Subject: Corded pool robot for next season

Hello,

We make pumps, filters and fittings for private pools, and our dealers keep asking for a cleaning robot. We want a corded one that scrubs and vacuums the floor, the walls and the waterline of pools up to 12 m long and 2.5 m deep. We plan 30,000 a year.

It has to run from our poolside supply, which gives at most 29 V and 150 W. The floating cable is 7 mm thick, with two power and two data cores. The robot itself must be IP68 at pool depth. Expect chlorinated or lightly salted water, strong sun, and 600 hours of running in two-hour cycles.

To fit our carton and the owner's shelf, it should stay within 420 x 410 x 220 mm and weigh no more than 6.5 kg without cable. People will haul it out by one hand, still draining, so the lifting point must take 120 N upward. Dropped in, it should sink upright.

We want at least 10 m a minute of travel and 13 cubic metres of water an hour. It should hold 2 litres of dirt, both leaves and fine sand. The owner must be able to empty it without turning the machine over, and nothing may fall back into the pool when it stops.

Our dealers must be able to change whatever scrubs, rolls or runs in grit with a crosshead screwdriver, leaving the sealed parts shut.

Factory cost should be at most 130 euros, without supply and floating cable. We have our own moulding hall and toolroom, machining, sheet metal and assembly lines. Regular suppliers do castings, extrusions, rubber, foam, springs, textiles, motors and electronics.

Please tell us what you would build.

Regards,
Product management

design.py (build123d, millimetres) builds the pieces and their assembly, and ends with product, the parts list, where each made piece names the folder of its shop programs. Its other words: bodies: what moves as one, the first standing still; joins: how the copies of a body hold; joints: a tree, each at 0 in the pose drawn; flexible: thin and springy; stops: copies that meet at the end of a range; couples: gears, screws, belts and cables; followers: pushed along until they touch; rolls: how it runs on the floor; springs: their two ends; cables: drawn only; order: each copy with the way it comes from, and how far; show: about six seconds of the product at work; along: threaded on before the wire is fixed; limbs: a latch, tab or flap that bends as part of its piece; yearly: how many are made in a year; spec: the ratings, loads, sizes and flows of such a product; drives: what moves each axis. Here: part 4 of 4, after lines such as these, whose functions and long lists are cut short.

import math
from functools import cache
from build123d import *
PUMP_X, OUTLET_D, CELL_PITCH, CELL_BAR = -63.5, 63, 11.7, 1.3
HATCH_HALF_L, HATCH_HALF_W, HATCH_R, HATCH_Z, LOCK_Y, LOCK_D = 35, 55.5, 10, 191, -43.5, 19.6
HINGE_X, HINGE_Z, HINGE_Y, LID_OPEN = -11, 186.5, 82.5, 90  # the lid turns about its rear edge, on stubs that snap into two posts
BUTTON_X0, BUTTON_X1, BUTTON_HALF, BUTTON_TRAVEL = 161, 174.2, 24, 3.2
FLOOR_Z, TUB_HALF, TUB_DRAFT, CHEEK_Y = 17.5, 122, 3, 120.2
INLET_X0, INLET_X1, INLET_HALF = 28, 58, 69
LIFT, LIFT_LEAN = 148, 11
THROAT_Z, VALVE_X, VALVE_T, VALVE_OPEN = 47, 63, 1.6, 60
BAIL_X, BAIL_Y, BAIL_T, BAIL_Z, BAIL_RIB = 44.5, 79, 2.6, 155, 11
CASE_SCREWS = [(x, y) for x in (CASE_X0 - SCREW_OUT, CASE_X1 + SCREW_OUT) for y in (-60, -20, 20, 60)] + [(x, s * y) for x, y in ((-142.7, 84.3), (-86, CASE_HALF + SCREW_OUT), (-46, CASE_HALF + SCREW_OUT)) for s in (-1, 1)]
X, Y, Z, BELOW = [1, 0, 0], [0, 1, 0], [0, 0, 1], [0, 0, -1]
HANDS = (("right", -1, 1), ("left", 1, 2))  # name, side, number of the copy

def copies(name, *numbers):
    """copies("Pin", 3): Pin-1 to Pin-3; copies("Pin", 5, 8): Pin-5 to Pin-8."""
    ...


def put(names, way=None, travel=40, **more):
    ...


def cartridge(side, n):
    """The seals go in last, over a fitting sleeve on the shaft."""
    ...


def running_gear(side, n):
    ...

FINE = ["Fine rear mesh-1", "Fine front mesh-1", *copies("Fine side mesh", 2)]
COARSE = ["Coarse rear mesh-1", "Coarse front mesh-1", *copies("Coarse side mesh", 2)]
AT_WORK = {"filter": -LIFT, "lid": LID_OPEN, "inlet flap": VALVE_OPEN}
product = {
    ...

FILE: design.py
    "order": [
        put("Chassis-1"), put(copies("Drain flap", 4) + ["Inlet skirt-1"], BELOW), put(copies("Drain flap", 5, 6) + ["Insert-1"], [0, -1, 0], 60), put(copies("Drain flap", 7, 8) + ["Insert-2"], Y, 60),
        put("Insert screw-1", [0, -1, 0]), put("Insert screw-2", Y), put("Brush strip-1", BELOW), put(copies("Strip screw", 2), BELOW),
        {"group": "roller", "steps": [put("Brush tube-1"), put("Brush sleeve-1", Y, 230), put("Brush end-1", [0, -1, 0]), put("Brush end-2", Y)]},
        put("@roller", BELOW, 90), put("Brush bush-1", [0, -1, 0], 50), put("Brush bush-2", Y, 50), put("Brush gear-1", [0, -1, 0], 70), put("Brush pin-1", Y, 70), put("Brush screw-1", [0, -1, 0], 70), put("Brush screw-2", Y, 70),
        *[cartridge(s, n) for _, s, n in HANDS],
        {"group": "pump cap", "steps": [put("Pump cap-1"), put("Pump O-ring-1", BELOW)]},
        {"group": "pump", "steps": [put("Case lid-1"), put("@pump cap", Z), put(copies("Cap screw", 9, 12), Z), put(["Pump motor-1", "Pump shaft-1"], BELOW, 60), put(copies("Pump washer", 4), Z), put(copies("Pump screw", 4), Z), put("Lip seal-5", Z), put("Lip seal-6", Z),
                                    put("Gland washer-1", Z), put("Cable gland-1", Z), put("Gland nut-1", BELOW, 60), put("Impeller-1", Z), put("Impeller washer-1", Z), put("Impeller screw-1", Z), put("Duct-1", Z), put(copies("Duct screw", 4), Z, 60)]},
        {"group": "motor unit", "steps": [put("Motor case-1"), put("Desiccant-1", Z, 90), put("Control board-1", Z, 90), put(copies("Board screw", 4), Z, 90),
                                          put("@drive 1", [0, -1, 0], 100), put(copies("Cap screw", 4), [0, -1, 0]), put("@drive 2", Y, 100), put(copies("Cap screw", 5, 8), Y),
                                          put("Case O-ring-1", Z), put("@pump", Z, 70), put(copies("Case screw", len(CASE_SCREWS)), Z), put(copies("Side float", 2), BELOW, 70)]},
        put("@motor unit", Z, 150), put("Pinion bush-1", [0, -1, 0], 70), put("Pinion bush-2", Y, 70), put("Unit screw-1", Z, 130), put(copies("Unit screw", 2, 3), Z, 130),
        put("Connector-1", Z, 70), put("Cable tie-1", in_place="tied"), put("Top float-1", Z, 60),
        {"group": "retainer", "steps": [put("Retainer half-1"), put("Retainer half-2", [-1, 0, 0]), put("Clamp screw-1", X), put("Clamp screw-2", [-1, 0, 0])]},
        {"group": "rear", "steps": [put("Rear cover-1"), put("@retainer", BELOW, 60), put(copies("Retainer screw", 2), BELOW, 60)]},
        # the top is screwed together upside down, so that the latch's pieces lie in the deck until the plate is on
        {"group": "top", "steps": [put("Deck-1"), put("Filter gasket-1", Z), put("@rear", Z, 70), put(copies("Sill screw", 2), BELOW, 60), put("Button-1", BELOW), put("Button spring-1", BELOW),
                                   put(copies("Lifter", 2), BELOW), put(copies("Lifter spring", 2), BELOW), put("Latch plate-1", BELOW), put(copies("Latch screw", 2), BELOW)]},
        put("@top", Z, 80), put(copies("Cover screw", 6), Z), put("Handle-1", Z), put(copies("Handle screw", 2), Z),
        put("Outlet hatch-1", turn={"at": [PUMP_X, HATCH_HALF_W, HATCH_Z], "axis": X, "angle": -6}, path=[[0, -4, 0.4], [0, 0, 30]]),
        {"group": "lock", "steps": [put("Turn lock-1"), put("Lock O-ring-1", BELOW, 15)]},
        put("@lock", Z, 25, turn={"at": [PUMP_X, LOCK_Y, HATCH_Z], "axis": Z, "angle": 90}),
        *[step for _, s, n in HANDS for step in running_gear(s, n)],
        put("Right side cover-1", [0, -1, 0], 70), put("Left side cover-1", Y, 70), put("Trim-1", Z, 80),
        {"group": "lid", "steps": [put("Lid-1"), put("Lid float-1", X), put("Lid panel-1", X), put(copies("Panel screw", 2), X)]},
        put("@lid", turn={"at": [HINGE_X, 0, HINGE_Z], "axis": Y, "angle": 15}, path=[[4.5, 0, 15], [0, 0, 85]]),
        {"group": "outer filter", "steps": [put(FINE), put("Outer basket-1", BELOW, 150), put("Inlet flap-1", Z, 130), put("Basket handle-1", Z, 140), put(copies("Basket screw", 2), BELOW)]},
        {"group": "inner filter", "steps": [put(COARSE), put("Inner basket-1", BELOW, 150)]},
        {"group": "filter", "steps": [put("@outer filter"), put("@inner filter", Z, 150)]},
        put("@filter", X, 180),
    ],
    "show": [{"move": {"filter": -LIFT}, "seconds": 1.2}, {"move": {"button": BUTTON_TRAVEL}, "seconds": 0.2}, {"move": {"lid": LID_OPEN}, "seconds": 1.1}, {"move": {"button": 0}, "seconds": 0.2},
             {"move": {"pump": 3600, "inlet flap": VALVE_OPEN, "roll": 400}, "seconds": 2.2, "steady": True}, {"move": {"pump": 5400, "roll": 200}, "seconds": 1.1, "steady": True}],
    "spec": {"size": [377, 366, None], "grams": 5750, "volts": 29, "watts": 150, "ip": 68, "loads": [{"on": "Handle-1", "newtons": 120, "way": Z}],
             "flows": [{"of": "water", "bar": 0.05, "in": [(INLET_X0 + INLET_X1) / 2, 0, FLOOR_Z + 2], "out": [BAIL_X, 0, 110], "open": AT_WORK, "bore": 20},
                       {"of": "water", "bar": 0.05, "in": [-16, 0, 132], "out": [PUMP_X + 15, 0, HATCH_Z - 6], "open": AT_WORK, "bore": 8}]},
}
